**Kick-off: driverless straddle tractor with inter-row hoe**

We are a start-up serving vegetable growers who can't find people for weeding. We need a driverless tractor that straddles a bed and pulls an inter-row hoe, supplied with it. The first machines must be on farms next season; after that we plan 15 a year. This is a mid-priced product: cost matters, but a breakdown in weeding week matters more. Repairs happen on the farm.

**Work**
- Beds have four plant rows, 330 mm apart. Hoe 10 to 50 mm deep, follow ±40 mm of unevenness across the bed, and leave at least 100 mm untouched along each row.
- Wheel track must be adjustable from 1.5 to 1.8 m without tools. With the hoe off, the machine must pass over single rows of plants 1.0 m tall.
- Growers will attach their own tools: three-point linkage to ISO 730 category 2 (lower pin span 825 mm, mast 610 mm), up to 600 kg centred 610 mm behind the lower pins. Tools need 30 l/min of oil at 160 bar through ISO 7241 A couplers.
- Pull 11.8 kN at 3 km/h. Travel at 8 km/h.
- Stand safely on a 15 percent slope with the 600 kg tool, at any setting.
- Hoe for three hours without exhaust, at an average draw of 1.8 kW, and for twelve hours away from a socket.

**Safety**
- People walk in these fields. The machine must stop for a person within 2.5 m, and no single electrical fault may defeat the stop.

**Surroundings and transport**
- Outdoors in rain, dust and mud, −10 to 45 °C; electrical units to IP54.
- With the hoe: at most 3.8 t and 4.0 m long, and low enough for a 2.5 m shed door.

# The design

**What the field asks of the wheels**

The pull sets the drives. On tyres of 593.5 mm radius, 11.8 kN needs 11,800 × 0.5935 / 2 = 3,500 N·m per wheel, before rolling resistance. The 600 kg tool sets the balance, because its centre lies 1,557 mm behind the drive axle. A caster may also slide into a ridge. For that I take 6.3 kN sideways, slightly more than one caster carries without a tool.

**Two wheels that drive, two that follow**

Four driven and steered wheels would pull best, but each extra drive adds about 120 kg, plus steering. I drive only the rear pair and steer by their speed difference, with free casters in front. Each drive is a bought 8 kW motor, 50 N·m, on a 72:1 wheel gearbox. It gives about 3,400 N·m continuously after losses and 5,000 at peak. At 3,000 rpm the machine does 9.3 km/h.

The price is a light nose. With the hoe I estimate the centre of mass 395 mm ahead of the axle and 1,040 mm high. Accelerating then lifts the casters at 33.8 kN × 395 / 1,040 = 12.8 kN, above the 11.5 kN that the drives hold. This takes about 460 kg of flame-cut steel in the front legs and under the deck. Without it the limit would be near 6.5 kN, and the machine would rear under its own drive. The short peak of 16.8 kN could still lift the casters, so the inverters hold acceleration to 1 m/s².

**Changing width under load**

Bolted spacers would need tools. Nested box tubes would need machined pads. I hang each side frame on two hardened 70 mm rods that cross under the deck, in bought bronze bushes. The wheel stands 475 mm outside the sleeve's middle and the bushes are 270 mm apart, so their couple is 475 / 270 = 1.8 times the load. That is why the sleeves are 330 mm long. One rod sits in round holes and the other in slots with 1.5 mm of float, so welding errors don't jam the slide. A cylinder each side moves the track from 1,430 to 1,930 mm, only while the machine rolls.

**Lifting back and front together**

At the rear, a swinging arm would shift the axle lengthwise. Instead the wheel carrier slides on two upright 70 mm rods inside a folded 12 mm mast, through 300 mm. With the 600 kg tool each lift cylinder carries about 14 kN, against 30 kN rated. The mast's web is slotted to let the motor out, so a 12 mm rib takes the rear rod's side load past the slot.

In front, columns would need the frame to reach forward to each caster. A 735 mm arm from the mast does that job. Over the lift it turns 26 degrees, which would tip the kingpin equally, so a parallel link keeps the caster head upright. The arm needs about 2.5 kN·m on level ground without a tool. Its 55 mm cylinder gives 33 kN at 140 bar on a lever of at least 107 mm: 3.5 kN·m.

The kingpin is 42CrMo4, on two taper roller bearings. The sideways kick bends it with 6.3 kN × 0.708 m = 4.5 kN·m, or 210 MPa in its 60 mm section.

**Quiet hours and long days**

Three hours of hoeing take 5.4 kWh, and twelve take 21.6. Full pull at 3 km/h takes 9.8 kW at the ground, so four hours would need 39 kWh before losses. At the chosen pack's 80 Wh/kg that is a 490 kg battery, empty at the end. Diesel alone fails the exhaust-free hours. I combine a 14 kWh battery with a 12 kW generator set and 25 litres of fuel.

Tools need oil anyway, so one bought unit, 35 l/min at 180 bar, also works the eight cylinders. Electric spindles would duplicate it.

**A hitch that leaves the crop alone**

Lower links on the main frame would need more legs hanging down over the bed. Mine start on the masts, and their eyes slide along a 60 mm cross bar when the track changes. A wide top link keeps the coupler central. With the sweeps in the soil, 11.8 kN of draft puts about 19.6 kN on the lower links. At the widest track the bar sees 9.8 kN × 311 mm / 21,200 mm³ = 144 MPa.

The 600 kg tool needs at most 5.9 kN × 0.66 m = 3.9 kN·m, and the hitch's own weight adds to that. The two cylinders give 16 kN·m at 180 bar on their shortest lever.

Five hoe units stand 330 mm apart, each on its own parallelogram. Gauge wheel and sweep rise together, so depth holds while the unit follows the ground. Slots in the shank set the depth. The sweeps are 200 mm wide, in 6 mm wear steel with ground edges.

**Stopping for people**

Two lidars look forward, with sprung bump guards below them as the last resort. Two separate channels run through buttons, guards, lidars and radio stop. Each opens its own main contactor, cuts a torque-off input on every inverter and stops the diesel. The brakes are applied by springs: 2 × 32 × 72 / 0.5935 = 7.8 kN at the ground.

**Fifteen a year, starting soon**

Castings and moulded hoods would need patterns and tools before the first machine. The structure is mostly laser-cut S355 plate, folded and welded, with turned bosses and sleeves. This asks for flat parts, open bends and seams that a torch can reach. Each track sleeve is welded to its yoke before the yoke joins the mast. The caster fork is two folded halves, because a U 410 mm deep and 230 mm wide would close round the press brake's punch. The hoods are folded 2 mm aluminium, light enough to lift.

Drives, cylinders, battery, generator, bearings, tyres and sensors are bought.

**Assembly, lines and repair**

The side frames go under the deck, and the track rods are pushed through from the side. Front legs, hitch, deck units, roof bar and leg fairings follow. Apart from the nose lamps' cable, hoses and cables are laid before the covers, drive wheels, hoods and hoe. Lines cross the slides in hanging loops, and hoses pass the deck through bulkhead unions. The front hood tilts 35 degrees; the rear one lifts off after six screws are out and its two marker lamps are unplugged. Apart from the kingpins, which are welded into their forks, pins and bushes can be changed without cutting a weld.

**Check against the brief**

*Hoeing.* Depth is within the slots' reach, and to be tested in soil. At mid-swing the hoe leans forward 2 degrees, which takes about 4 mm off at the sweep's tip and 10 at its wing ends. Slots that end at 55 mm would leave only 45 of the 50 mm there, so they give 5 to 65 mm with the hoe upright, and 65 − 10 = 55 mm is left. Deep hoeing keeps to the lowest 60 mm or so of lift, for a raised body tilts the hoe further. Ground following is met: 55 mm each way from mid-swing. The untouched strip is 130 mm as drawn, which leaves 15 mm each side for steering error; to be tested. The gauge wheels can't reach the ground in the top 90 mm or so of lift.

*Track and crop height.* Track is met, at 1,430 to 1,930 mm. Plant height is met: 1,140 mm under the raised coupler at full lift. Between the motor cables the free strip is only about 0.7 m wide at 1,600 mm track. On a four-row bed at that track, the outer rows pass under the masts, which leave only 0.32 m when fully lowered; how tall those crops get must be asked of the growers.

*Tools.* Span and mast are met as drawn, and so is the 600 kg lift, with 16 kN·m against 3.9 and the hitch's own weight. The lower pins come down only to about 250 mm, which has still to be checked against the height range in ISO 730. The oil supply has 5 l/min and 20 bar in hand for losses, to be measured at the couplers.

*Pull and speed.* The pull is missed as a continuous load: the drives are 3 percent short even before rolling resistance. Peak torque covers it for short spells, if the soil gives a grip of more than half the rear axle's load; to be tested. The wheel gears must be slower: for 8 km/h they give 11.5 × 9.3 / 8 = 13.4 kN. Rolling resistance on field soil takes at least 6 percent of the weight, 33.8 × 0.06 = 2.0 kN, and only 1.6 kN is left over, so the motors must be stronger too. Ratio and motor have to be worked out together with the front weight, for above 12.8 kN the drives could lift the casters. Speed is met, at 9.3 km/h.

*Slope.* Missed. With 600 kg behind, I estimate that it tips backward at 16 percent lowered, which leaves no real margin, and at only 12 raised. It needs more front weight, above all at tall settings, within the 350 kg left below 3.8 t. How much, also for the stronger drives, and what it does to front legs and stopping distance, has to be worked out.

*Energy.* Three hours and twelve hours are both met: the battery holds 14 kWh against 5.4, and the 7.6 kWh that twelve hours still lack are about 3 percent of the heat in 25 litres of diesel.

*Stopping.* On level ground with the heavy tool I expect about 2.4 m from top speed, allowing 0.2 s to react and counting the spinning motors; to be tested. Down 15 percent it would take 7 m or more from top speed, so the computer slows the machine as the slope grows, to 4 km/h at 15 percent, and the drives hold it there. The need is still missed, for one fault in that limit defeats the stop: overspeed must trip both stop channels, and how they sense the speed has to be worked out. Reversing also misses: no lidar looks back, and a hard stop with the heavy tool can lift the casters. So the machine reverses only slowly and under remote control. It also needs lidars that see past the tool, in both channels, and a speed limit, to be worked out, at which a full stop can't tip it. Single-fault safety is otherwise to be tested.

*Surroundings.* Temperature and IP54 are to be tested. The hoods only shed rain, so the units under them must be sealed themselves. The safety board's folded box has no gasket along its seams, so a sealed one must replace it. LiFePO4 cells mustn't be charged below 0 °C, and the battery has no heater yet.

*Transport.* Length is met at about 3.55 m, and height at 2.19 m lowered. The mass budget was 3,150 kg; with the front weights I now expect about 3,450 kg, inside 3.8 t but to be weighed.

*Cost.* Not costed; quotes and a parts sum are needed before release.

*Season and repair.* Delivery next season isn't shown: suppliers' lead times and the open points need a schedule. Farm repairs are to be tried out, and a worn kingpin needs a spare fork.

*Open points.* Not yet in the model that follows: slower gears, stronger motors, more front weight, the speed limit on slopes, the overspeed trip, the reversing limit, rear lidars, a sealed box for the safety board and a battery heater. All nine hold up its release.

design.py (build123d, millimetres) builds the pieces and their assembly, and ends with product, the parts list, where each made piece names the folder of its shop programs. Its other words: bodies: what moves as one, the first standing still; joins: how the copies of a body hold; joints: a tree, each at 0 in the pose drawn; stops: copies that meet at the end of a range; loops: pins that close a linkage; couples: gears, screws, belts and cables; followers: pushed along until they touch; rolls: how it runs on the floor; springs: their two ends; order: each copy with the way it comes from, and how far; show: about six seconds of the product at work; along: threaded on before the wire is fixed; digs: goes into the ground; yearly: how many are made in a year; spec: the ratings, loads, sizes and flows of such a product; drives: what moves each axis; tools: tool points with their payload; harnesses: wires and cables with their ends, holds and runs, cut to length; tolerances: datums, sizes and fits that matter, by piece. Part 1 of 6:

FILE: design.py
"""Trektor: a driverless hybrid straddle tractor, with an inter-row hoe.

z is up, +x the robot's left, +y rearward; the origin is on the ground under the drive axle.
"""
import functools
from collections import defaultdict, namedtuple
from math import asin, atan2, cos, degrees, radians, sin, tan

from build123d import *


# ---------------------------------------------------------------- sizes

# Stance
WHEEL_X = 800                           # half the track
TRACK_RANGE = (-85, 165)                # each side: track 1430 to 1930
HEIGHT_RANGE = (-30, 270)               # 1200 to 1500 under the belly; 870 to 1170 under the raised cross bar

# Drive wheel
TYRE_R, TYRE_W, TYRE_LUGS, LUG_H = 593.5, 280, 22, 36
SEAT_R, RIM_W, FLANGE_R = 355.5, 229, 384       # rim W9 x 28
DISC_R, DISC_T, DISC_X = 342, 12, 903           # DISC_X: its inner face
HUB_BORE, HUB_CIRCLE, HUB_STUDS = 161, 205, 6   # ISO 5711 wheel fixing, M18
RIM_CIRCLE, RIM_STUDS = 630, 8
GEAR_RATIO, GEAR_SPIGOT, GEAR_CIRCLE, GEAR_FLANGE = 72, 200, 236, 270
MOTOR_X, MOTOR_L, MOTOR_D, MOTOR_CIRCLE = 700, 150, 180, 164
BRAKE_L, BRAKE_CIRCLE, ENCODER_CIRCLE = 45, 124, 70
NECK_UP, NECK_L = 150, 295              # the motor's terminal box

# Main frame
DECK_Z, DECK_T, DECK_FRONT = 1354, 8, -1520
DECK_TOP = DECK_Z + DECK_T
RAIL_X, RAIL_T, RAIL_FRONT, RAIL_TOP = 673, 20, -850, 1440
SPINE_T, CROSS_Y, BEARER_X = 25, (-590, 290), 160
ROD_D, ROD_Y, ROD_Z, ROD_PLAY, ROD_FLOAT = 70, (-460, 160), 1290, 0.6, 1.5
SLIDE_PLAY = 0.3                        # rails, spine and sleeves are welded on master rods, in a jig that holds 0.2
ROD_LEAD = (0.4, 3)                     # the lead-in that is ground on each end of a hardened bar: depth and length
KEEL_Z, TRACK_CYLINDER_Y = 1232, -285
BAY_FRONT, BAY_X, BAY_TOP_X, BAY_TOP = 345, 290, 120, 1745
TRAY_T, TRAY_SCREW_Y = 4, (-1440, -1080, -720)
HOOD_SCREW_Y, HOOD_SCREW_Z = (70, 340, 610), 1410

# Slides, pivots and clevises
SLEEVE_D, SLEEVE_L, SLIDE_BUSH_D, SLIDE_BUSH_L = 100, 330, 80, 60
PIN_D, PIN_PLAY, PIN_HEAD, PIN_AF = 30, 0.06, 10, 41
LUG_BORE = 30.2                         # lugs and cheeks are bored loose, and welded in pairs on a gauge pin
BUSH_BORE = 30.1                        # D9 as sold; pressing in takes 0.05 of it
BOSS_D, BOSS_L, BUSH_D, BUSH_L, BUSH_FLANGE = 50, 120, 36, 30, 1.5
LUG_T, LUG_R, LUG_H_PIN = 15, 38, 60
CLEVIS_GAP, PIVOT_GAP = 40.4, 124       # lugs are welded on a gauge block, and their inner faces are masked for coating
BEARING_FIT, BUSH_FIT, SEAL_FIT = 0.02, 0.05, 0.3       # interference on the diameter
WELD_GAP = 0.3                          # round a boss that is welded into a plate

# Side frame
MAST_X, MAST_Y, MAST_Z, MAST_T = (464, 630), (-450, 150), (385, 1200), 12      # 30 clear of the tyre
MAST_HEEL, HEAD_EDGE = (654, 510), 640  # the rear flange is wider inside the rim, under the hitch lugs
HEAD_T, FOOT_T, YOKE_T = 25, 20, 20
HEAD_TOP = MAST_Z[1] + HEAD_T
HEAD_GUSSET, HEAD_GUSSET_TOE = (180, 100), 15           # its reach inboard along the front yoke, and back along the mast
TRACK_SLEEVE_X, TRACK_PIN_X = 325, 595
MAST_ROD_X, MAST_ROD_Y, CARRIER_SLEEVE_Z = 555, (-380, -190), 865
CARRIER_X, CARRIER_T = MAST_ROD_X + SLEEVE_D / 2, 25
HEIGHT_CYLINDER_Y = sum(MAST_ROD_Y) / 2
MAST_RIB_Y, MAST_RIB_T, MAST_RIB_EDGE = MAST_ROD_Y[1] + SLEEVE_D / 2 + 5, 12, CARRIER_X - 15    # its front face and its free edge
VALVE_Y, VALVE_Z, VALVE_SIZE = 30, 1130, (220, 180, 130)
VALVE_PITCH = (140, 100)

# Front arm: a parallelogram
ARM_X, ARM_PIVOT, ARM_L, ARM_ANGLE = 770, (-620, 1075), 735, 15
ARM_SIDE_T, ARM_TOP, ARM_TAPER = 10, 64, 3.5            # its back stands so high over the pivot, and falls toward the head
ARM_BELLY, ARM_TUBE_DROP = (335, -195), 15
ARM_CAP_T, ARM_CAP_INSET = 6, 5                         # a cap stands inside each end of the tube, behind its fillet weld
LINK_DROP, LEVEL_BAR, LEVEL_PITCH = 100, (36, 25), 70   # the level link is two bars
ARM_COVER, ARM_LOUVRES, ARM_CLAMPS = (40, 610), (320, 75, 4), (250, 630)        # louvres: middle, pitch, count
KNUCKLE_AT, KNUCKLE_R, KNUCKLE_CAP_T, KNUCKLE_ARC = (-560, 1115), 110, 3, (40, 165)     # the cap's ends, in degrees from the rear
ARM_END = (ARM_PIVOT[0] - ARM_L * cos(radians(ARM_ANGLE)), ARM_PIVOT[1] - ARM_L * sin(radians(ARM_ANGLE)))

# The arm's shaft reaches inboard to a crank; its cylinder lies aslant on the mast's inner face
ARM_RAM_X, ARM_RAM_FOOT = 428, (-90, 975)
ARM_SHAFT_D, ARM_SHAFT_L = 70, ARM_X + BOSS_L - PIVOT_GAP / 2 - MAST_X[0]
CRANK_L, CRANK_LEAN, CRANK_T, CRANK_X = 115, 28, 20, (479, 520)         # it leans back from upright
ARM_RAM_EYE = (ARM_PIVOT[0] + CRANK_L * sin(radians(CRANK_LEAN)), ARM_PIVOT[1] + CRANK_L * cos(radians(CRANK_LEAN)))
FRONT_YOKE_T, RAM_WINDOW, RAM_WINDOW_AT = 25, (60, 80), (418, 1133)     # the rod passes through the yoke
FRONT_YOKE_LOW = 1060                                   # its edge under the window, clear of the strap
STRAP_L, STRAP_SLOPE, RAM_PLAY = 330, 25, 0.5           # the strap carries the shaft's inner end
STRAP_HEM, STRAP_TAPER = 370, 12                        # its lower edge: length, and angle to the upper one
KNUCKLE_CLAMP = (672, 1120)                             # its screw, as (x, z)

# Caster
KINGPIN_Y, TRAIL = -1460, 115
CASTER_POSE = {1: -22, -1: 8}
CASTER_R, CASTER_W, CASTER_SEAT_R = 320, 150, 190
FORK_W, FORK_T, FORK_TOP, CROWN_T = 230, 12, 672, 20
KINGPIN_D, KINGPIN_FOOT_D, KINGPIN_THREAD = 60, 70, 55
KINGPIN_COLLAR, KINGPIN_STUB = (84, 3), 10              # it seats on the crown, and stands out below for a fillet weld
HOUSING_D, HOUSING_Z, HOUSING_L = 116, 696, 263
TAPER_D, TAPER_W, TAPER_Z = 95, 23, (708, 935)          # 32012 bearings
BULKHEAD_Y, BULKHEAD_T, BULKHEAD_Z = -1400, 15, (748, 935)
COLLAR_Z, COLLAR_T, COLLAR_SCREW_Y = (815, 900), 15, (-1540, -1440)
AXLE_D, AXLE_CIRCLE = 40, 92
WHEEL_BEARING_D, WHEEL_BEARING_W, FRONT_HUB_L = 80, 18, 110     # 6208 bearings
FRONT_BORE, FRONT_CIRCLE, FRONT_FACE = 94, 140, 10      # ISO 5711 wheel fixing, five M14

# Front weights, flame-cut: two in each leg fairing and one each side of the engine
WEIGHT_PLATE_Y, WEIGHT_PLATE_T = KINGPIN_Y - 100, 15
LEG_WEIGHT_T, LEG_WEIGHT_X, LEG_WEIGHT_BOLT_Z = 100, 60, (782, 975)
LEG_WEIGHT = [(-1700, 718, 40), (-1842, 718, 10), (-1842, 806, 12), (-1916, 806, 8), (-1872, 916, 20), (-1664, 1038, 20), (-1610, 1038, 15)]
BELLY_WEIGHT_T, BELLY_WEIGHT = 80, [(202, -1512, 10), (305, -1512, 10), (655, -900, 15), (202, -900, 15)]
BELLY_BOLTS = [(255, -1400), (300, -1040), (540, -960)]

# Leg fairing: its front edge from the slot upward, as (y, z)
SKIN_T, SKIN_R = 2, 6
FAIRING_W, FAIRING_FACE_W, FAIRING_CHAMFER = 240, 200, 13
FAIRING = [(-1945, 600), (-1945, 765), (-1880, 925), (-1670, 1048), (-1585, 1232), (-1320, 1232), (-1275, 1065)]
FAIRING_ARCH = [(-1474, 780), (-1675, 717, 400), (-1773, 667, 200), (-1832, 600)]
WINDOW, HATCH = (146, 100), (226, 226)
HATCH_SCREWS = [(-98, 80), (98, 80), (-98, -55), (98, -55), (0, -100)]
LIDAR_Z, LIDAR_PITCH = 640, (47, 30)
LAMP_Y, CAMERA_Y, CAMERA_PITCH, JUNCTION_Y, JUNCTION_PITCH = -1535, -1568, 160, -1420, 170
GUARD = [(-1935, 352), (-1957, 567)]    # its top edge stands just ahead of the fairing
GUARD_EAR, GUARD_PIVOT, GUARD_SWING = (-1885, -1835), (-1860, 780), 8
GUARD_ROD_D, GUARD_STOP_Z = 10, 705
STRIKER_Y, BRIDGE_Y, BRIDGE_T, BRIDGE_Z, BRIDGE_PITCH = -1845, -1795, 8, 672, 90

# Hood
BODY_X, SEAM_Y, SEAM_GAP = 695, 10, 6
NOSE_Y, NOSE_TOP, NOSE_LEAN = -1563, 2000, 9
NOSE = [(232, NOSE_TOP), (303, 1881), (219, 1228), (163, 1182)]     # (x, z)
ROOF_SEAM, ROOF_WAIST_Y, SHOULDER_X = (383, 1895), -860, 618
CHEEK_TOP = [(-1356, 1721), (-1009, 1682)]              # (y, z), as the next four
CHEEK_HEM = [(-1560, 1230), (-1370, 1188)]
SIDE_TOP = [(-880, 1607), (SEAM_Y, 1686), (850, 1722)]
SIDE_HEM = [(-880, 1232), (SEAM_Y, 1292), (885, 1350)]
SIDE_NOTCH = [(-530, 1254), (-500, 1284), (-350, 1340), (-155, 1340), (-70, 1286)]
TAIL_TOP, LIP_W = 1808, 22
BEZEL, PANEL = (238, 168, 20, 765), (212, 140, 52, 735)   # half widths above and below; top and bottom, down the nose
BEZEL_T, NOSE_TAPE_T, WINDOW_TAPE_T = 5, 3, 1
SPOT_AT, MARKER_AT, FILLER_AT = (-1565, 1315), (715, 1395), (318, -1120)
STACK_AT, STACK_D, STACK_Z = (545, -100), 90, (1755, 1795)      # its foot, and the start of its bend
STACK_WALL, STACK_R, STACK_BEND, STACK_TURN = 4, 135, 55, 90    # it curves to the rear
STACK_SWAY, STACK_SKEW, STACK_EASE = 3, -17, 2.4                # its hole in the hood follows the start of the curve
FILLER_HOLE, CAP_D, CAP_PROUD = 84, 56, 3               # the two caps stand on the frame, and look through the hood

# The front hood tilts up about the seam on two gas struts
HOOD_X, HOOD_HINGE, HOOD_OPENS = BODY_X + 2, (-40, 1872), 35
RIB_T, RIB_H, RIB_FRONT, RIB_TIES = 6, 46, -1440, (-130, -560, -980, -1400)
HINGE_LUG_T, STRUT_LUG_T, REST_T = 12, 12, 15
STRUT_ENDS = [(-600, RAIL_TOP + 25), (-20, RAIL_TOP + 25)]      # on the hood, on the frame
STRUT_FACE = HOOD_X - SKIN_T - REST_T
LATCH_AT, SKIRT_T = (-1575, 1290), 8
SHOULDER_D, SHOULDER_L = 10, 16                         # ISO 7379 shoulder screws are the pins

# Roof bar
BAR_Y, BAR_Z, BAR_X, WING_L, WING_SWEEP = 50, 2155, 480, 360, 28
POST_X, POST_FOOT_T, POST_HOLE_Z = 150, 10, 1790
ANTENNA_X, RECEIVER_X, STEM_PAD_T = 410, 315, 8
ROOF_FITTINGS = [("GNSS antenna", ANTENNA_X, 1), ("GNSS antenna", -ANTENNA_X, 1), ("Radio receiver", RECEIVER_X, -1), ("Beacon", 0, -1)]  # x; above or below

# Hitch
LINK_X, LINK_Z, LINK_L, LINK_ANGLE, LINK_PIN = 570, 455, 660, 9, 260
HITCH_RANGE, HITCH_CYLINDER_Z = (-25, 37), 1110
LINK_Y = MAST_Y[1] + LUG_H_PIN
COUPLER = (LINK_Y + LINK_L * cos(radians(LINK_ANGLE)), LINK_Z + LINK_L * sin(radians(LINK_ANGLE)))
CROSS_BAR_D, CROSS_BAR_L, EYE_D, EYE_L, EYE_BUSH_D = 60, 1580, 90, 80, 70
COUPLER_X, COUPLER_H, COUPLER_SLOPE, COUPLER_KNEE, EAR_T = 414, 732, 58, 110, 20
TOP_PIVOT = (CROSS_Y[1] + 50 + LUG_H_PIN, 1296)
HITCH_SPAN, HITCH_MAST, LOWER_PIN_D, TOP_PIN_D = 825, 610, 28, 25.5     # ISO 730 category 2
LOWER_BORE, TOP_BORE, TOP_CLEVIS, HITCH_BACK = 28.7, 25.9, 52, 85
TOP_SLOT, GUIDE_D, GUIDE_L, EAR_FRONT = 5, (76, 36), 20, 55     # the top pin's play up and down; the lower pins' guide cones
BRIDGE_AT = (20, HITCH_MAST + 17)       # the plate between the apex plates

# Hoe
TOOLBAR_Y, TOOLBAR_Z, ROW_PITCH, ROWS = 1030, 790, 330, 5
STAY_X, STAY_SLOPE, HEADSTOCK_X = 210, 59, TOP_CLEVIS / 2 + LUG_T
CLAMP, CLAMP_T, CLAMP_PITCH = (90, 190), 15, (50, 140)
ROW_T, ROW_LINK_T, ROW_PLAY, ROW_BORE = 15, 8, 0.7, 20  # each row hangs on a parallelogram, here on its lower stop
ROW_PIVOTS, ROW_LINK_L, ROW_SWING, ROW_EDGE = [(1100, 670), (1100, 560)], 160, 20, 28
ROW_ENDS = [(y + ROW_LINK_L * cos(radians(ROW_SWING)), z - ROW_LINK_L * sin(radians(ROW_SWING))) for y, z in ROW_PIVOTS]
GAUGE_D, GAUGE_W, GAUGE_Y, GAUGE_Z, GAUGE_YOKE_H, GAUGE_YOKE_T, STEM_RAKE = 220, 96, 1140, 180, 130, 8, 20
SHANK_Y, SHANK_W, SHANK_T, SHANK_SET = 1335, 60, 15, (25, 35)   # up and down: its slots set the depth from 5 to 65
SHANK_HOLES = [(SHANK_Y, 450), (SHANK_Y, 340)]
SWEEP_Y, SWEEP_Z, SWEEP_T, SHOE_T, SWEEP_HOLES = 1230, 40, 6, 12, [(0, 56), (0, 156)]
SWEEP = [(0, 0), (100, 150), (70, 160), (22, 122), (22, 178), (-22, 178), (-22, 122), (-70, 160), (-100, 150)]
SWEEP_BEVEL = 25
STAND_PIVOT, STAND_L, STAND_W, STAND_T, STAND_INDEX, STAND_SWING = (935, TOOLBAR_Z), 650, 40, 15, 80, 90       # parking legs
STAND_PIN_D, STAND_BORE = 16, 16.5

# Index plungers lock the hood and the parking legs
PLUNGER_D, PLUNGER_HOLE, PLUNGER_NECK, PLUNGER_STROKE = 10, 10.5, 15, 12

# Sawn box sections: width, height, wall, length and the mitres of the two ends
Tube = namedtuple("Tube", "w h wall length mitres", defaults=[(0, 0)])
CROSS_TUBE = Tube(100, 100, 8, 2 * RAIL_X)
BEARER = Tube(60, 100, 8, CROSS_Y[0] - 50 - DECK_FRONT)
ARM_TUBE = Tube(50, BOSS_L - 2 * ARM_SIDE_T, 5, ARM_L - 110)
ROOF_BAR = Tube(100, 80, 3, 2 * BAR_X, (-WING_SWEEP / 2, WING_SWEEP / 2))
ROOF_WING = Tube(100, 80, 3, WING_L, (-WING_SWEEP / 2, 0))
POST = Tube(60, 40, 3, BAR_Z - 40 - DECK_TOP - POST_FOOT_T)
COUPLER_LEG = Tube(60, 60, 4, (COUPLER_X - PIVOT_GAP / 2 - LUG_T) / cos(radians(COUPLER_SLOPE)), (COUPLER_SLOPE,) * 2)
TOOLBAR = Tube(120, 120, 6, 1640)
STAY = Tube(60, 60, 4, (STAY_X - HEADSTOCK_X) / cos(radians(STAY_SLOPE)), (STAY_SLOPE - 90, STAY_SLOPE))
ROW_HEAD = Tube(80, 80, 4, 180)
ROW_STEM = Tube(40, 40, 3, 130, (-STEM_RAKE, 0))

# Cylinders: length between pins when closed, stroke, widths of the two eyes, side, reach and place of the ports,
# bore, rod, outside of the barrel, and the length that its foot gives to the encoder
Ram = namedtuple("Ram", "closed stroke base eye turn reach port bore rod outside spare", defaults=[78, 63, 36, 75, 0])
LIFT_RAM, HITCH_RAM, TRACK_RAM = Ram(480, 300, 40, 40, 90, 66, 270), Ram(492, 275, 40, 40, 90, 66), Ram(435, 255, 40, 40, 0, 66)
ARM_RAM = Ram(482, 85, 30, 30, 90, 58, 190, 55, 32, 65, 140)
PORT_PITCH, RAM_LINES = 24, (("A", -1), ("B", 1), ("sensor", 3))        # each line's place, in half pitches

# Units on the deck: sizes along x, y and z, and where they stand
Unit = namedtuple("Unit", "size places")
UNITS = {
    "Computer": Unit((360, 150, 60), [(0, -250)]),
    "Converter": Unit((130, 180, 70), [(275, -420)]),
    "Traction battery": Unit((720, 480, 340), [(0, -320)]),
    "Contactor box": Unit((400, 140, 150), [(0, 228)]),
    "Inverter": Unit((160, 210, 90), [(325, 170), (-325, 170)]),
    "Rectifier": Unit((130, 180, 80), [(-400, -980)]),
    "Charger": Unit((180, 220, 110), [(555, 680)]),
    "Starter battery": Unit((170, 130, 170), [(560, 110)]),
    "Fuel tank": Unit((230, 430, 280), [(-535, -585)]),
    "Hydraulic unit": Unit((220, 700, 330), [(-545, 45)]),
    "Radiator": Unit((440, 70, 490), [(0, -1445)]),
    "Silencer": Unit((140, 520, 232), [(STACK_AT[0], -310)]),
}
ON_BATTERY = ("Computer", "Converter")                  # these two stand on its lid
ENGINE_Y, CRANK_Z, MOUNT_H = -880, 1520, 40             # the flywheel face
ENGINE_MOUNTS = [(x, y) for x in (-235, 235) for y in (-1250, -760)]
BAFFLE_Y, BAFFLE_T, BAFFLE_GAP = -1466, 8, 5            # its rear face; the gap to the hood
FILLER_POST_Y, FILLER_POST_T, FILLER_BOLTS = -1170, 8, [(231, 1845), (270, 1875)]       # its rear face; bolts as (x, z)
SHIELD_X, SHIELD_Y, SHIELD_H, SHIELD_SCREWS = 440, (-640, -70), 320, [(412, -520), (412, -315), (412, -110)]
EXHAUST_D, EXHAUST_Y, EXHAUST_X, EXHAUST_R = 42, -950, 190, 100
EXHAUST_PITCH, EXHAUST_FLANGE_T, GASKET_T, BELLOWS_L = 70, 8, 1, 150
SERVICE_AT, SERVICE, SERVICE_PITCH = (-600, 570), (120, 220, 240), (80, 250)
BOX_AT, BOX, BOX_PITCH = (560, 370), (160, 220, 70), (120, 190)     # the safety board's box
BOARD, BOARD_PITCH, STANDOFF_H = (90, 160, 1.6), (80, 150), 10
BOX_SEAL, BOX_CABLE_Z = (190, 56, 6), 16.7
BOX_CABLES = {"J1": -60.5, "J3": -30.3, "J5": 2.4, "J4": 27.8, "J2": 55.4}      # where each header's cable leaves the box
CLAMP_REACH, CLAMP_H = 16, 7                            # a cable clamp's bore, from its screw and its seat
WIDE_CLAMP_D, WIDE_CLAMP_REACH, WIDE_CLAMP_H = 16, 20, 11       # the same, for the starter's cables
DECK_CLAMPS, EARTH_AT = [(290, -10, 180), (-270, -10, 180), (-410, -220, 270), (-406, -600, 270)], (420, 740)   # screw and heading
COLLAR_CLAMP, BAY_TIE_Y = (-CLAMP_REACH, -85), 720
TIE_RAIL_D, TIE_RAIL_L, TIE_RAIL_Z = 12, 900, 1680
TIE_RAIL_Y = BAR_Y + (POST.w + TIE_RAIL_D) / 2
GLANDS, SERVICE_GLANDS = {"motor": (385, 560), "valves": (390, 400)}, {"valves": (-400, 625)}   # through the deck, each side
UNIONS, SERVICE_UNIONS = {"P": (335, 450), "T": (335, 495), "lift": (335, 540)}, {"P": (-340, 660), "T": (-340, 710)}
TAIL_STOP_AT, TAIL_SOCKET_AT, TAIL_KEY_AT = (620, 1640), (380, 1660), (270, 1730)       # (x, z)

BODY_PAINT, LEG_PAINT, FRAME_PAINT, VALVE_PAINT = "#4d6789 paint", "#62748c paint", "#262b34 paint", "#b9bccb paint"
WHEEL_PAINT, GREEN_PAINT, RED_PAINT, BLACK_PAINT = "#8d9197 paint", "#1c9a32 paint", "#96222c paint", "#191a1e paint"
S235, S355, DC01, ALUMINIUM = "mild steel S235", "structural steel S355", "steel DC01", "aluminium 5052-H32"
X, Y, Z = Vector(1, 0, 0), Vector(0, 1, 0), Vector(0, 0, 1)
UP = (Align.CENTER, Align.CENTER, Align.MIN)
DOWN = (Align.CENTER, Align.CENTER, Align.MAX)

# ---------------------------------------------------------------- parts list and features

PIECES, MAKERS = {}, {}


def listed(name, entry):
    def note(make):
        PIECES[name], MAKERS[name] = entry, functools.cache(make)
        return MAKERS[name]
    return note


def made(name, material, finish, **more):
    """Enters a made piece in the parts list."""
    return listed(name, {"folder": name.lower().replace(" ", "_"), "material": material, "finish": finish, **more})


def bought(name, article, material, finish, grams, **more):
    """Enters a bought piece in the parts list."""
    return listed(name, {"bought": article, "material": material, "finish": finish, "grams": grams, **more})


def threads(d, pitch, points, z0, z1, male=False):
    return [{"male": male, "d": d, "pitch": pitch, "from": [x, y, z0], "to": [x, y, z1]} for x, y in points]


def circle_of(diameter, count, start=0.0, centre=(0, 0)):
    turns = [radians(start + 360 * k / count) for k in range(count)]
    return [(centre[0] + diameter / 2 * cos(a), centre[1] + diameter / 2 * sin(a)) for a in turns]


def corners_of(pitch, centre=(0, 0)):
    return [(centre[0] + i * pitch[0] / 2, centre[1] + j * pitch[1] / 2) for i in (-1, 1) for j in (-1, 1)]


def pair_of(pitch, y=0):
    return [(-pitch / 2, y), (pitch / 2, y)]


def feet_of(size, centre=(0, 0)):
    """The four bolts of a unit, in flanges at its two ends."""
    return corners_of((size[0] - 30, size[1] + 30), centre)


def both_sides(half):
    """An outline that is symmetric about x = 0, from its half."""
    return [*half, *[(-p[0], *p[1:]) for p in reversed(half)]]


def outline(points):
    """A sketch through corners (x, y) or (x, y, radius)."""
    turning = sum(a[0] * b[1] - a[1] * b[0] for a, b in zip(points, [*points[1:], points[0]]))
    with BuildSketch(mode=Mode.PRIVATE) as sketch:
        Polygon(*[p[:2] for p in (points if turning > 0 else points[::-1])], align=None)
        for x, y, radius in (p for p in points if len(p) == 3):
            fillet(sketch.vertices().sort_by_distance((x, y, 0))[0], radius)
    return sketch.sketch


def rounded(width, height, radius, centre=(0, 0)):
    a, b, c, d = corners_of((width, height), centre)
    return outline([(*p, radius) for p in (a, c, d, b)])


def half_section(points):
    """The sketch of a round piece, through corners (radius, z)."""
    return Plane.XZ * outline(points)


def wheel_section(half):
    """The same, for a piece that is symmetric about z = 0."""
    return half_section([*half, *[(p[0], -p[1], *p[2:]) for p in reversed(half)]])


def holes(diameter, points, z0=-200, z1=200, plane=Plane.XY):
    with Locations(*[plane.location * Pos(x, y, min(z0, z1)) for x, y in points]):
        Cylinder(diameter / 2, abs(z1 - z0), align=UP, mode=Mode.SUBTRACT)


def rod_holes(size, fixed, floating):
    """One rod of a slide is located. The other lies in a slot, and takes up the pitch of the welded sleeves."""
    with BuildSketch(mode=Mode.PRIVATE) as slot, Locations(floating):
        SlotOverall(size + ROD_PLAY + ROD_FLOAT, size + ROD_PLAY, rotation=90 * (fixed[0] == floating[0]))
    holes(size + ROD_PLAY, [fixed])
    extrude(slot.sketch, 50, both=True, mode=Mode.SUBTRACT)


def bosses(diameter, points, z0, z1, plane=Plane.XY):
    with Locations(*[plane.location * Pos(x, y, min(z0, z1)) for x, y in points]):
        Cylinder(diameter / 2, abs(z1 - z0), align=UP)


def block(x, y, z, mode=Mode.ADD):
    """A box between pairs of coordinates."""
    with Locations((sum(x) / 2, sum(y) / 2, sum(z) / 2)):
        Box(abs(x[1] - x[0]), abs(y[1] - y[0]), abs(z[1] - z[0]), mode=mode)


COARSE = {3: 0.5, 4: 0.7, 5: 0.8, 6: 1, 8: 1.25, 10: 1.5, 12: 1.75, 14: 2, 16: 2, 20: 2.5, 24: 3}
CENTRE = [(0, 0)]


def blind_taps(size, depth, mouths):
    """Tapped holes, each from a point along a direction; the drill goes four pitches deeper."""
    for point, way in mouths:
        plane = Plane(point, z_dir=way)
        holes(size, CENTRE, -0.5, depth, plane)
        holes(round(size - COARSE[size] + 0.01, 1), CENTRE, 0, depth + 4 * COARSE[size], plane)


def box_tube(tube):
    """A length of box section from the origin along x."""
    wall = rounded(tube.w, tube.h, 2 * tube.wall) - rounded(tube.w - 2 * tube.wall, tube.h - 2 * tube.wall, tube.wall)
    extrude(Plane.YZ.offset(-tube.w) * wall, tube.length + 2 * tube.w)
    start, end = (tube.w * tan(radians(m)) for m in tube.mitres)
    cuts = [(-start, -tube.w), (tube.length - end, -tube.w), (tube.length + end, tube.w), (start, tube.w)]
    extrude(outline(cuts), tube.h, both=True, mode=Mode.INTERSECT)


def edges_of(facet):
    return list(zip(facet, [*facet[1:], facet[0]]))


def normal_of(facet):
    return sum((a.cross(b) for a, b in edges_of(facet)), Vector()).normalized()


def on_plane(facet, x=None, y=None, z=None):
    """The point of a facet's plane that has the two coordinates given."""
    normal, way = normal_of(facet), X if x is None else Y if y is None else Z
    start = Vector(x or 0, y or 0, z or 0)
    return start + way * ((facet[0] - start).dot(normal) / way.dot(normal))


def face_at(facet, **where):
    """A plane on a facet, z pointing outward and x level."""
    normal = normal_of(facet)
    return Plane(on_plane(facet, **where), x_dir=Z.cross(normal), z_dir=normal)


def sided(facets, side):
    """Facets of the left side as they are, or mirrored to the right."""
    return [[Vector(side * p.X, p.Y, p.Z) for p in facet][::side] for facet in facets]


Bend = namedtuple("Bend", "parent child start end angle")


class Sheet:
    """A sheet that is folded from flat facets.

    Their corners lie on its outer face, anticlockwise from outside. An edge shared with an
    earlier facet is a bend; one shared with a facet in `seams` is set back for a corner weld.
    """

    def __init__(self, facets, thickness, radius, seams=()):
        self.facets = [[Vector(p) for p in facet] for facet in facets]
        self.thickness, self.radius = thickness, radius
        self.normals = [normal_of(facet) for facet in self.facets]
        folds = [next((j, k, a, b) for j in range(k) for a, b in edges_of(self.facets[j]) if (b, a) in edges_of(facet))
                 for k, facet in enumerate(self.facets) if k]
        folded = [edge for _, _, a, b in folds for edge in ((a, b), (b, a))]
        self.flats = [self.set_back(facet, folded, [*self.facets, *seams]) for facet in self.facets]
        self.bends = [self.bend(*fold) for fold in folds]

    @staticmethod
    def angle(facet, other, along):
        first, second = normal_of(facet), normal_of(other)
        return atan2(first.cross(second).dot(along.normalized()), first.dot(second))

    def set_back(self, facet, folded, neighbours):
        """What stays flat of a facet."""
        normal, lines = normal_of(facet), []
        for a, b in edges_of(facet):
            other = next((f for f in neighbours if (b, a) in edges_of(f)), None)
            angle = self.angle(facet, other, b - a) if other else 0
            back = self.thickness * tan(max(angle, 0) / 2)
            back += self.radius * tan(abs(angle) / 2) if (a, b) in folded else 0.07 * bool(other)
            inward = normal.cross(b - a).normalized()
            lines.append((a + inward * back, (b - a).normalized(), inward))
        return [p + along * ((q - p).dot(inward) / along.dot(inward))
                for (p, along, _), (q, _, inward) in zip([lines[-1], *lines], lines)]

    def bend(self, parent, child, a, b):
        along = (b - a).normalized()
        p, q = edges_of(self.flats[parent])[edges_of(self.facets[parent]).index((a, b))]
        v, u = edges_of(self.flats[child])[edges_of(self.facets[child]).index((b, a))]
        return Bend(parent, child, p + along * max(0, (u - p).dot(along)), q + along * min(0, (v - q).dot(along)),
                    self.angle(self.facets[parent], self.facets[child], along))

    def axis(self, bend):
        depth = self.thickness + self.radius if bend.angle > 0 else -self.radius
        return Axis(bend.start - self.normals[bend.parent] * depth, (bend.end - bend.start) * bend.angle)

    def fold(self):
        """Adds the flats and the bends between them to the piece."""
        def face(points):
            return Face(Wire.make_polygon(points))
        extrude(face(self.flats[0]), self.thickness, dir=-self.normals[0])
        for bend in self.bends:
            down = -self.normals[bend.parent] * self.thickness
            revolve(face([bend.start, bend.end, bend.end + down, bend.start + down]), self.axis(bend), abs(degrees(bend.angle)))
            extrude(face(self.flats[bend.child]), self.thickness, dir=-self.normals[bend.child])


# ---------------------------------------------------------------- hood

def hood_facets():
    """The hood's facets by name: those across the middle, and those of the left side."""
    nose = [Vector(x, NOSE_Y - (NOSE_TOP - z) * tan(radians(NOSE_LEAN)), z) for x, z in NOSE]
    brow, temple, jaw = nose[:3]
    widths = (HOOD_X, HOOD_X, BODY_X)
    elbow, seam, tail = (Vector(x, *p) for x, p in zip(widths, SIDE_TOP))
    elbow_hem, seam_hem, tail_hem = (Vector(x, *p) for x, p in zip(widths, SIDE_HEM))
    cheek = [temple, jaw, elbow]
    dip, rise = (on_plane(cheek, y=y, z=z) for y, z in CHEEK_TOP)
    arch, arch_end = (on_plane(cheek, y=y, z=z) for y, z in CHEEK_HEM)
    elbow_hem = on_plane(cheek, x=HOOD_X, z=elbow_hem.Z)
    ridge = Vector(ROOF_SEAM[0], SEAM_Y, ROOF_SEAM[1])
    waist = brow + (ridge - brow) * ((ROOF_WAIST_Y - NOSE_Y) / (SEAM_Y - NOSE_Y)) + X * 6
    shoulder = on_plane([rise, elbow, seam], x=SHOULDER_X, y=SEAM_Y)
    along = (arch_end - arch).normalized()
    flare = (normal_of(cheek) + along.cross(normal_of(cheek))).normalized() * LIP_W
    ridge2, shoulder2, seam2, seam_hem2 = (Vector(min(p.X, BODY_X), p.Y + SEAM_GAP, p.Z) for p in (ridge, shoulder, seam, seam_hem))
    crest_y = on_plane([tail, tail_hem, tail - X], x=0, z=TAIL_TOP).Y
    crest = on_plane([ridge2, shoulder2, tail], y=crest_y, z=TAIL_TOP)
    bay = [on_plane([tail, tail_hem, crest], x=x, z=z) for x, z in ((BAY_X, tail_hem.Z), (BAY_TOP_X - 4, BAY_TOP - 5))]

    def across(half):
        return [*half, *sided([half], -1)[0]]
    return {
        "roof": across([brow, waist, ridge]), "nose": across(nose[::-1]),
        "side": [elbow, elbow_hem, *[Vector(HOOD_X, y, z) for y, z in SIDE_NOTCH], seam_hem, seam],
        "cheek": [temple, jaw, arch, arch_end, elbow_hem, elbow, rise, dip],
        "lip": [arch_end, arch, arch + flare + along * 40, arch_end + flare],
        "bevel": [rise, elbow, seam, shoulder],
        "temple": [brow, temple, dip], "brow": [brow, dip, waist], "flank": [dip, rise, waist],
        "saddle": [rise, ridge, waist], "shoulder": [rise, shoulder, ridge],
        "rear roof": across([ridge2, crest]), "rear shoulder": [shoulder2, tail, crest, ridge2],
        "rear side": [seam2, seam_hem2, tail_hem, tail], "rear bevel": [seam2, tail, shoulder2],
        "tail": across([crest, tail, tail_hem, *bay]),
    }


HOOD = hood_facets()


def hood_sheet(names, side=1, more=()):
    facets = [*sided([HOOD[name] for name in names], side), *more]
    return Sheet(facets, SKIN_T, SKIN_R, [*HOOD.values(), *sided(HOOD.values(), -1)])


def hood_face(name, side, **where):
    return face_at(sided([HOOD[name]], side)[0], **where)


ROOF_SHEET = hood_sheet(["roof", "nose"])
SIDE_SHEETS = {side: hood_sheet(["side", "bevel", "cheek", "lip"], side) for side in (1, -1)}
SHOULDER_SHEETS = {side: hood_sheet(["saddle", "shoulder", "flank", "brow", "temple"], side) for side in (1, -1)}
REAR_ROOF_SHEET = hood_sheet(["rear roof", "rear shoulder"], more=sided([HOOD["rear shoulder"]], -1))
REAR_SIDE_SHEETS = {side: hood_sheet(["rear side", "rear bevel"], side) for side in (1, -1)}
TAIL_SHEET = hood_sheet(["tail"])
NOSE_FACE = hood_face("nose", 1, x=0, z=NOSE_TOP)


def spot_face(side):
    return hood_face("cheek", side, y=SPOT_AT[0], z=SPOT_AT[1])


def marker_face(side):
    return hood_face("rear side", side, y=MARKER_AT[0], z=MARKER_AT[1])


def filler_face(side):
    return hood_face("brow", side, x=side * FILLER_AT[0], y=FILLER_AT[1])


def tail_face(side, place):
    return hood_face("tail", 1, x=side * place[0], z=place[1])


def inside_tail(z):
    """The y of the tail panel's inner face."""
    return on_plane([p - normal_of(HOOD["tail"]) * SKIN_T for p in HOOD["tail"]], x=0, z=z).Y


def under_roof(y):
    return on_plane([p - normal_of(HOOD["roof"]) * SKIN_T for p in HOOD["roof"]], x=0, y=y).Z


def hood_section(y, names):
    """Where the creases between the facets named cross y, as (x, z)."""
    creases = [next((a, b) for a, b in edges_of(HOOD[first]) if (b, a) in edges_of(HOOD[second])) for first, second in zip(names, names[1:])]
    return [(p.X, p.Z) for p in (a + (b - a) * ((y - a.Y) / (b.Y - a.Y)) for a, b in creases)]


def inside_cheek(y, z):
    """How far the frame reaches toward the hood's cheek."""
    return round(on_plane(HOOD["cheek"], y=y, z=z).X - SKIN_T - BAFFLE_GAP)


def shield(sizes, inset=0):
    """The tapering outline of the nose panel."""
    above, below, top, bottom = sizes
    return outline(both_sides([(below - inset, inset - bottom, 55), (above - inset, -top - inset, 45)]))


@made("Hood roof", ALUMINIUM, BODY_PAINT)
def make_hood_roof():
    with BuildPart() as part:
        ROOF_SHEET.fold()
        extrude(NOSE_FACE * shield(PANEL, 20), 10, both=True, mode=Mode.SUBTRACT)
    return part.part


def hood_side(side):
    with BuildPart() as part:
        SIDE_SHEETS[side].fold()
        holes(20.5, CENTRE, -5, 5, spot_face(side))
    return part.part


@made("Hood side left", ALUMINIUM, BODY_PAINT)
def make_hood_side_left():
    return hood_side(1)


@made("Hood side right", ALUMINIUM, BODY_PAINT)
def make_hood_side_right():
    return hood_side(-1)


@made("Hood shoulder left", ALUMINIUM, BODY_PAINT)
def make_hood_shoulder_left():
    face, bore = hood_face("shoulder", 1, x=STACK_AT[0], y=STACK_AT[1] + STACK_SWAY / 2), STACK_D + STACK_EASE
    shift = SKIN_T * Vector(face.z_dir.X, face.z_dir.Y).length / face.z_dir.Z
    with BuildPart() as part:
        SHOULDER_SHEETS[1].fold()
        holes(FILLER_HOLE, CENTRE, -5, 5, filler_face(1))
        with BuildSketch(face), Locations((0, -shift / 2)):     # the stack stands upright in the sloping sheet
            SlotOverall(bore / face.z_dir.Z + shift, bore, rotation=90 + STACK_SKEW)
        extrude(amount=4, both=True, mode=Mode.SUBTRACT)
    return part.part


@made("Hood shoulder right", ALUMINIUM, BODY_PAINT)
def make_hood_shoulder_right():
    with BuildPart() as part:
        SHOULDER_SHEETS[-1].fold()
        holes(FILLER_HOLE, CENTRE, -5, 5, filler_face(-1))
    return part.part


@made("Rear roof", ALUMINIUM, BODY_PAINT)
def make_rear_roof():
    with BuildPart() as part:
        REAR_ROOF_SHEET.fold()
        for x in (-POST_X, POST_X):
            face = hood_face("rear roof", 1, x=x, y=BAR_Y - 20)
            extrude(face * rounded(POST.h + 8, POST.w + 50, 6), 5, both=True, mode=Mode.SUBTRACT)
    return part.part


def rear_side(side):
    with BuildPart() as part:
        REAR_SIDE_SHEETS[side].fold()
        holes(20.5, CENTRE, -5, 5, marker_face(side))
        holes(10, [(y, HOOD_SCREW_Z) for y in HOOD_SCREW_Y], -5, 5, Plane.YZ.offset(side * BODY_X))
    return part.part


@made("Rear side left", ALUMINIUM, BODY_PAINT)
def make_rear_side_left():
    return rear_side(1)


@made("Rear side right", ALUMINIUM, BODY_PAINT)
def make_rear_side_right():
    return rear_side(-1)


@made("Tail panel", DC01, BODY_PAINT)
def make_tail_panel():
    with BuildPart() as part:
        TAIL_SHEET.fold()
        for side in (1, -1):                            # stop buttons, sockets and air inlets
            holes(22.5, CENTRE, -5, 5, tail_face(side, TAIL_STOP_AT))
            holes(50.5, CENTRE, -5, 5, tail_face(side, TAIL_SOCKET_AT))
            for z in range(1390, 1600, 19):
                for x in (395, 565):
                    extrude(tail_face(side, (x, z)) * rounded(160, 12, 5), 5, both=True, mode=Mode.SUBTRACT)
        holes(22.5, CENTRE, -5, 5, tail_face(1, TAIL_KEY_AT))
    return part.part


def nose_ring(thickness):
    with BuildPart() as part:
        extrude(shield(BEZEL), thickness)
        extrude(shield(PANEL, 20), thickness, mode=Mode.SUBTRACT)
    return part.part


@made("Nose tape", "foam", "black rubber")
def make_nose_tape():
    return nose_ring(NOSE_TAPE_T)                       # adhesive on both faces, it lets the acrylic grow


@made("Nose bezel", "acrylic", "#1fc865 plastic")
def make_nose_bezel():
    return nose_ring(BEZEL_T)


@made("Nose panel", "acrylic", "#d3d6da plastic")
def make_nose_panel():
    with BuildPart() as part:
        extrude(shield(PANEL), 3)
    return part.part


@made("Exhaust stack", "aluminium 6061-O", BLACK_PAINT)
def make_exhaust_stack():
    """A shroud over the silencer's tail pipe: the jet draws a sleeve of air through it, which keeps it cool."""
    with BuildPart() as part:
        with BuildLine(Plane.XZ):
            foot = Line((0, 0), (0, STACK_Z[1] - STACK_Z[0]))
            JernArc(foot @ 1, foot % 1, STACK_R, -STACK_BEND)
        with BuildSketch():
            Circle(STACK_D / 2)
            Circle(STACK_D / 2 - STACK_WALL, mode=Mode.SUBTRACT)
        sweep()
    return part.part


RIB_X = POST_X + POST.h / 2 + HINGE_LUG_T + SHOULDER_L - RIB_T / 2 - 0.5


@made("Hood rib", ALUMINIUM, BODY_PAINT)
def make_hood_rib():
    """It stiffens the roof and ends in the hinge's eye."""
    rear = HOOD_HINGE[0] + 22
    with BuildPart() as part:
        extrude(outline([(RIB_FRONT, under_roof(RIB_FRONT)), (RIB_FRONT, under_roof(RIB_FRONT) - RIB_H, 20), (rear, under_roof(rear) - RIB_H, 20),
                         (rear, under_roof(rear))]), RIB_T / 2, both=True)
        holes(SHOULDER_D + 0.3, [HOOD_HINGE])
        holes(8, [(y, under_roof(y) - RIB_H + 11) for y in RIB_TIES])   # cable ties
    return part.part


def strut_lug(width, thickness):
    height = STRUT_ENDS[0][1] - RAIL_TOP
    with BuildPart() as part:
        extrude(outline(both_sides([(width / 2, -height), (width / 2, 20, 15)])), thickness)
        holes(8, CENTRE)                                # tapped M8
    return part.part


@made("Hood rest", ALUMINIUM, BODY_PAINT)
def make_hood_rest():
    """The shut hood stands on the side rail with it."""
    return strut_lug(60, REST_T)


@made("Strut lug", S355, FRAME_PAINT)
def make_strut_lug():
    return strut_lug(40, STRUT_LUG_T)


@made("Hinge lug", S355, FRAME_PAINT)
def make_hinge_lug():
    y, z = HOOD_HINGE
    with BuildPart() as part:
        extrude(outline([(y - 16, z + 16, 14), (y - 16, z - 30, 20), (BAR_Y - 24, z - 100, 15), (BAR_Y + 20, z - 100, 6), (BAR_Y + 20, z - 45, 6),
                         (BAR_Y - 30, z - 45, 20), (y + 8, z + 16, 12)]), HINGE_LUG_T / 2, both=True)
        holes(8, [HOOD_HINGE])                          # tapped M8
    return part.part


@made("Hood keeper", ALUMINIUM, BODY_PAINT)
def make_hood_keeper():
    (y, z), skin = LATCH_AT, [p - NOSE_FACE.z_dir * SKIN_T for p in HOOD["nose"]]
    root = [(on_plane(skin, x=0, z=height).Y, height) for height in (z - 5, z - 70)]
    with BuildPart() as part:
        extrude(outline([*root, (y + 20, z - 18, 16), (y + 20, z + 20, 16)]), RIB_T / 2, both=True)
        holes(PLUNGER_HOLE + 0.5, [LATCH_AT])
    return part.part


@made("Latch lug", S355, FRAME_PAINT)
def make_latch_lug():
    (y, z), root = LATCH_AT, DECK_FRONT - SKIRT_T
    with BuildPart() as part:
        extrude(outline([(root, z - 25), (root, z + 25), (y - 25, z + 25, 20), (y - 25, z - 25, 20)]), PLUNGER_NECK)
        holes(16, [LATCH_AT])                           # tapped M16 x 1.5
    return part.part


STRUT = "gas strut 22/10, 350 N, with eyes"
STRUT_SHUT = STRUT_ENDS[1][0] - STRUT_ENDS[0][0]
STRUT_STROKE = ((Vector(STRUT_ENDS[0]) - HOOD_HINGE).rotate(Axis.Z, -HOOD_OPENS) + HOOD_HINGE - STRUT_ENDS[1]).length - STRUT_SHUT


def strut_eye(neck):
    bosses(20, CENTRE, 0.2 - SHOULDER_L / 2, SHOULDER_L / 2 - 0.2, Plane.YZ)
    bosses(10, CENTRE, 0, neck)
    holes(SHOULDER_D + 0.1, CENTRE, plane=Plane.YZ)


@bought("Gas strut tube", STRUT, "steel", BLACK_PAINT, 330)
def make_gas_strut_tube():
    with BuildPart() as part:
        strut_eye(50)
        bosses(22, CENTRE, 45, 255 + STRUT_STROKE)
        holes(18, CENTRE, 60, 230 + STRUT_STROKE)
        holes(10.06, CENTRE, 60, STRUT_SHUT)
    return part.part


@bought("Gas strut rod", STRUT, "steel", "chrome", 250)
def make_gas_strut_rod():
    with BuildPart() as part:
        strut_eye(220 - STRUT_SHUT)
        bosses(17.9, CENTRE, 215 - STRUT_SHUT, 230 - STRUT_SHUT)
    return part.part


# ---------------------------------------------------------------- roof bar

@made("Roof bar", S235, BODY_PAINT)
def make_roof_bar():
    with BuildPart() as part:
        box_tube(ROOF_BAR)
        holes(25, [(BAR_X + x, 0) for x in (-POST_X, POST_X)], -45, -30)        # cable ways
        for _, x, up in ROOF_FITTINGS:
            holes(25, [(BAR_X + x, 0)], 30 * up, 45 * up)
    return part.part


@made("Stem pad", S235, BODY_PAINT)
def make_stem_pad():
    with BuildPart() as part:
        Cylinder(25, STEM_PAD_T, align=UP)
        holes(20, CENTRE)                               # tapped M20 x 1
    return part.part


@made("Roof wing", S235, BODY_PAINT)
def make_roof_wing():
    with BuildPart() as part:
        box_tube(ROOF_WING)
    return part.part


@made("Wing cap", S235, BODY_PAINT)
def make_wing_cap():
    with BuildPart() as part:
        extrude(rounded(ROOF_WING.w - 2, ROOF_WING.h - 2, 5), 3)
    return part.part


@made("Roof post", S235, FRAME_PAINT)
def make_roof_post():
    with BuildPart() as part:
        box_tube(POST)
        holes(25, [(POST_HOLE_Z - DECK_TOP - POST_FOOT_T, 0)], 20, 35, Plane.XZ)    # cable way
    return part.part


@made("Tie rail", S235, FRAME_PAINT)
def make_tie_rail():
    with BuildPart() as part:                           # the cables under the hood are tied to it
        Cylinder(TIE_RAIL_D / 2, TIE_RAIL_L)
    return part.part


POST_FOOT_BOLTS = corners_of((2 * POST_X + 110, 70))


@made("Post foot", S235, FRAME_PAINT)
def make_post_foot():
    with BuildPart() as part:
        extrude(rounded(2 * POST_X + 150, 110, 10), POST_FOOT_T)
        holes(9, POST_FOOT_BOLTS)
        holes(12, pair_of(2 * POST_X))                  # drains
    return part.part


# ---------------------------------------------------------------- leg fairing

def strip(points, half):
    """Facets across x, between corners (y, z)."""
    return [[Vector(-half, *a), Vector(half, *a), Vector(half, *b), Vector(-half, *b)] for a, b in zip(points, points[1:])]


def fairing_facets():
    face, half = FAIRING_FACE_W / 2, FAIRING_W / 2
    (y0, z0), (_, z1), (y2, z2) = FAIRING[:3]
    corner = Vector(half, y0 + FAIRING_CHAMFER, z1 + FAIRING_CHAMFER * (z2 - z1) / (y2 - y0))
    bevel = [Vector(face, y0, z1), Vector(face, y0, z0), Vector(half, corner.Y, z0), corner]
    knee = [Vector(face, y0, z1), corner, Vector(half, y2, z2)]
    return [*strip(FAIRING[:2], face), bevel, *sided([bevel], -1), [*knee, *sided([knee], -1)[0]], *strip(FAIRING[2:], half)]


def guard_facets():
    face, half = FAIRING_FACE_W / 2, FAIRING_W / 2 - 1
    low, high = (Vector(half, y + FAIRING_CHAMFER, z) for y, z in GUARD)
    front, rear = GUARD_EAR
    ear = [(low.Y + 14, low.Z), (-1866, 477), (rear, 590), (rear, GUARD_PIVOT[1] + 18), (front, GUARD_PIVOT[1] + 18), (front, high.Z)]
    wing = [[Vector(face, *GUARD[1]), Vector(face, *GUARD[0]), low, high], [high, low, *[Vector(half, *p) for p in ear]]]
    return [*strip(GUARD, face), *wing, *sided(wing, -1)]


def middle_of(facet):
    return Plane(sum(facet, Vector()) / len(facet), x_dir=X, z_dir=normal_of(facet))


FAIRING_SHEET = Sheet(fairing_facets(), SKIN_T, SKIN_R)
GUARD_SHEET = Sheet(guard_facets(), SKIN_T, SKIN_T)
HATCH_FACE, BROW_FACE, _, BACK_FACE = (middle_of(facet) for facet in FAIRING_SHEET.facets[4:])
WINDOW_FACE = BROW_FACE.shift_origin(BROW_FACE.from_local_coords((0, 25)))
FAIRING_TOP = FAIRING[4][1]
GUARD_RODS = [GUARD_PIVOT, (GUARD_EAR[0] - GUARD_ROD_D / 2, GUARD_STOP_Z),
              (GUARD_PIVOT[0] + (GUARD_EAR[1] - GUARD_PIVOT[0] + GUARD_ROD_D / 2) / cos(radians(GUARD_SWING))
               + (GUARD_PIVOT[1] - GUARD_STOP_Z) * tan(radians(GUARD_SWING)), GUARD_STOP_Z)]    # pivot and the two stops


@made("Fairing front", DC01, LEG_PAINT)
def make_fairing_front():
    with BuildPart() as part:
        FAIRING_SHEET.fold()
        extrude(WINDOW_FACE * rounded(*WINDOW, 18), 5, both=True, mode=Mode.SUBTRACT)
        extrude(HATCH_FACE * rounded(HATCH[0] - 56, HATCH[1] - 56, 20), 5, both=True, mode=Mode.SUBTRACT)
        holes(3.3, HATCH_SCREWS, -5, 5, HATCH_FACE)
        holes(5.5, corners_of(LIDAR_PITCH, (0, LIDAR_Z)), -5, 5, Plane.XZ.offset(-FAIRING[0][0]))
        holes(9, [(0, LAMP_Y)], FAIRING_TOP - 5, FAIRING_TOP + 5)
        holes(5.5, pair_of(CAMERA_PITCH, CAMERA_Y) + pair_of(JUNCTION_PITCH, JUNCTION_Y), FAIRING_TOP - 5, FAIRING_TOP + 5)
        holes(22.5, CENTRE, -5, 5, BACK_FACE)           # stop button
    return part.part


def fairing_side(rear_edge):
    corner = FAIRING_SHEET.facets[1][3]
    with BuildPart() as part:
        extrude(outline([(corner.Y, FAIRING[0][1]), (corner.Y, corner.Z), *FAIRING[2:6], *rear_edge, *FAIRING_ARCH]), SKIN_T / 2, both=True)
        holes(9, [(y, z) for y in COLLAR_SCREW_Y for z in COLLAR_Z])
        holes(5.5, GUARD_RODS)
    return part.part


@made("Fairing inner side", DC01, LEG_PAINT)
def make_fairing_inner_side():
    return fairing_side([(-1265, 1028), (-1290, 815, 10)])


@made("Fairing outer side", DC01, LEG_PAINT)
def make_fairing_outer_side():
    return fairing_side([(-1185, 1020, 30), (-1195, 835, 30)])

@made("Hatch", DC01, LEG_PAINT)
def make_hatch():
    with BuildPart() as part:
        extrude(outline(both_sides([(HATCH[0] / 2, -HATCH[1] / 2, 45), (HATCH[0] / 2, HATCH[1] / 2, 6)])), SKIN_T)
        holes(5, HATCH_SCREWS)
    return part.part


PANE = (WINDOW[0] + 30, WINDOW[1] + 24, 12)


@made("Window tape", "foam", "black rubber")
def make_window_tape():
    with BuildPart() as part:                           # adhesive on both faces
        extrude(rounded(*PANE) - rounded(*WINDOW, 18), WINDOW_TAPE_T)
    return part.part


@made("Camera window", "acrylic", "#10141c plastic")
def make_camera_window():
    with BuildPart() as part:
        extrude(rounded(*PANE), 3)
    return part.part


@made("Bump guard", DC01, LEG_PAINT)
def make_bump_guard():
    with BuildPart() as part:
        GUARD_SHEET.fold()
        holes(GUARD_ROD_D + 0.4, [GUARD_PIVOT], plane=Plane.YZ)
    return part.part


@made("Guard striker", S235, LEG_PAINT)
def make_guard_striker():
    with BuildPart() as part:
        Box(FAIRING_W - 2 - 2 * SKIN_T, 36, BRIDGE_T)
        holes(8, [(-BRIDGE_PITCH / 2, 0)])              # tapped M8: the spring's seat
    return part.part


@made("Switch bridge", S235, LEG_PAINT)
def make_switch_bridge():
    with BuildPart() as part:
        Box(FAIRING_W, 36, BRIDGE_T)
        holes(8, [(-BRIDGE_PITCH / 2, 0)])              # tapped M8: the spring's seat
        holes(18, [(BRIDGE_PITCH / 2, 0)])              # tapped M18 x 1: the switch
    return part.part


GUARD_ROD_TAPS = (5, 12, [((0, 0, end * FAIRING_W / 2), (0, 0, -end)) for end in (1, -1)])


@made("Guard rod", "stainless steel 304", "stainless steel")
def make_guard_rod():
    with BuildPart() as part:
        Cylinder(GUARD_ROD_D / 2, FAIRING_W)
        blind_taps(*GUARD_ROD_TAPS)
    return part.part


SPRING = {"wire": 2, "outer": 14, "active_coils": 11, "free_length": 58, "fitted_length": BRIDGE_Y - STRIKER_Y, "ends": "closed"}


@made("Guard spring", "spring steel", "zinc steel")
def make_guard_spring():
    with BuildPart() as part:
        Cylinder(SPRING["outer"] / 2, SPRING["fitted_length"], align=UP)
        holes(SPRING["outer"] - 2 * SPRING["wire"], CENTRE)
    return part.part


# ---------------------------------------------------------------- wheels

DRIVE_WHEEL = "tractor tyre 280/85R28 on lugged rim W9x28"
CASTER_WHEEL = "ribbed implement tyre 5.00-15 on disc wheel 4Jx15"


@bought("Drive tyre", DRIVE_WHEEL, "rubber NR", "#262322 rubber", 56000)
def make_drive_tyre():
    half, crown = TYRE_W / 2, TYRE_R - LUG_H
    wall = [(SEAT_R, RIM_W / 2), (FLANGE_R + 2, RIM_W / 2), (FLANGE_R + 8, half - 13), (450, half + 3, 160), (500, half - 5),
            (crown - 26, half - 18), (crown - 8, half - 42), (crown, 40)]
    air = [(SEAT_R - 1, RIM_W / 2 - 20), (450, half - 14), (crown - 40, half - 32), (crown - 18, 60)]
    bar = [(-30, -6), (-4, -14), (58, 62), (106, half + 10), (66, half + 10), (24, 70)]
    top = (TYRE_R ** 2 - bar[0][0] ** 2) ** 0.5
    with BuildPart() as lug:
        extrude(wheel_section([(495, half - 16), (530, half - 2), (top - 22, half - 2), (top - 8, half - 30), (top, 40)]), 120, both=True)
        extrude(Plane.YZ.offset(480) * outline(bar), 130, mode=Mode.INTERSECT)
    other = lug.part.mirror(Plane.XY)
    with BuildPart() as part:
        revolve(wheel_section(wall), Axis.Z)
        revolve(wheel_section(air), Axis.Z, mode=Mode.SUBTRACT)
        with PolarLocations(0, TYRE_LUGS):
            add([lug.part, other.rotate(Axis.Z, 180 / TYRE_LUGS)])
    return part.part


DISC_SEAT = DISC_X - WHEEL_X
RIM_BOLTS = circle_of(RIM_CIRCLE, RIM_STUDS, 8)
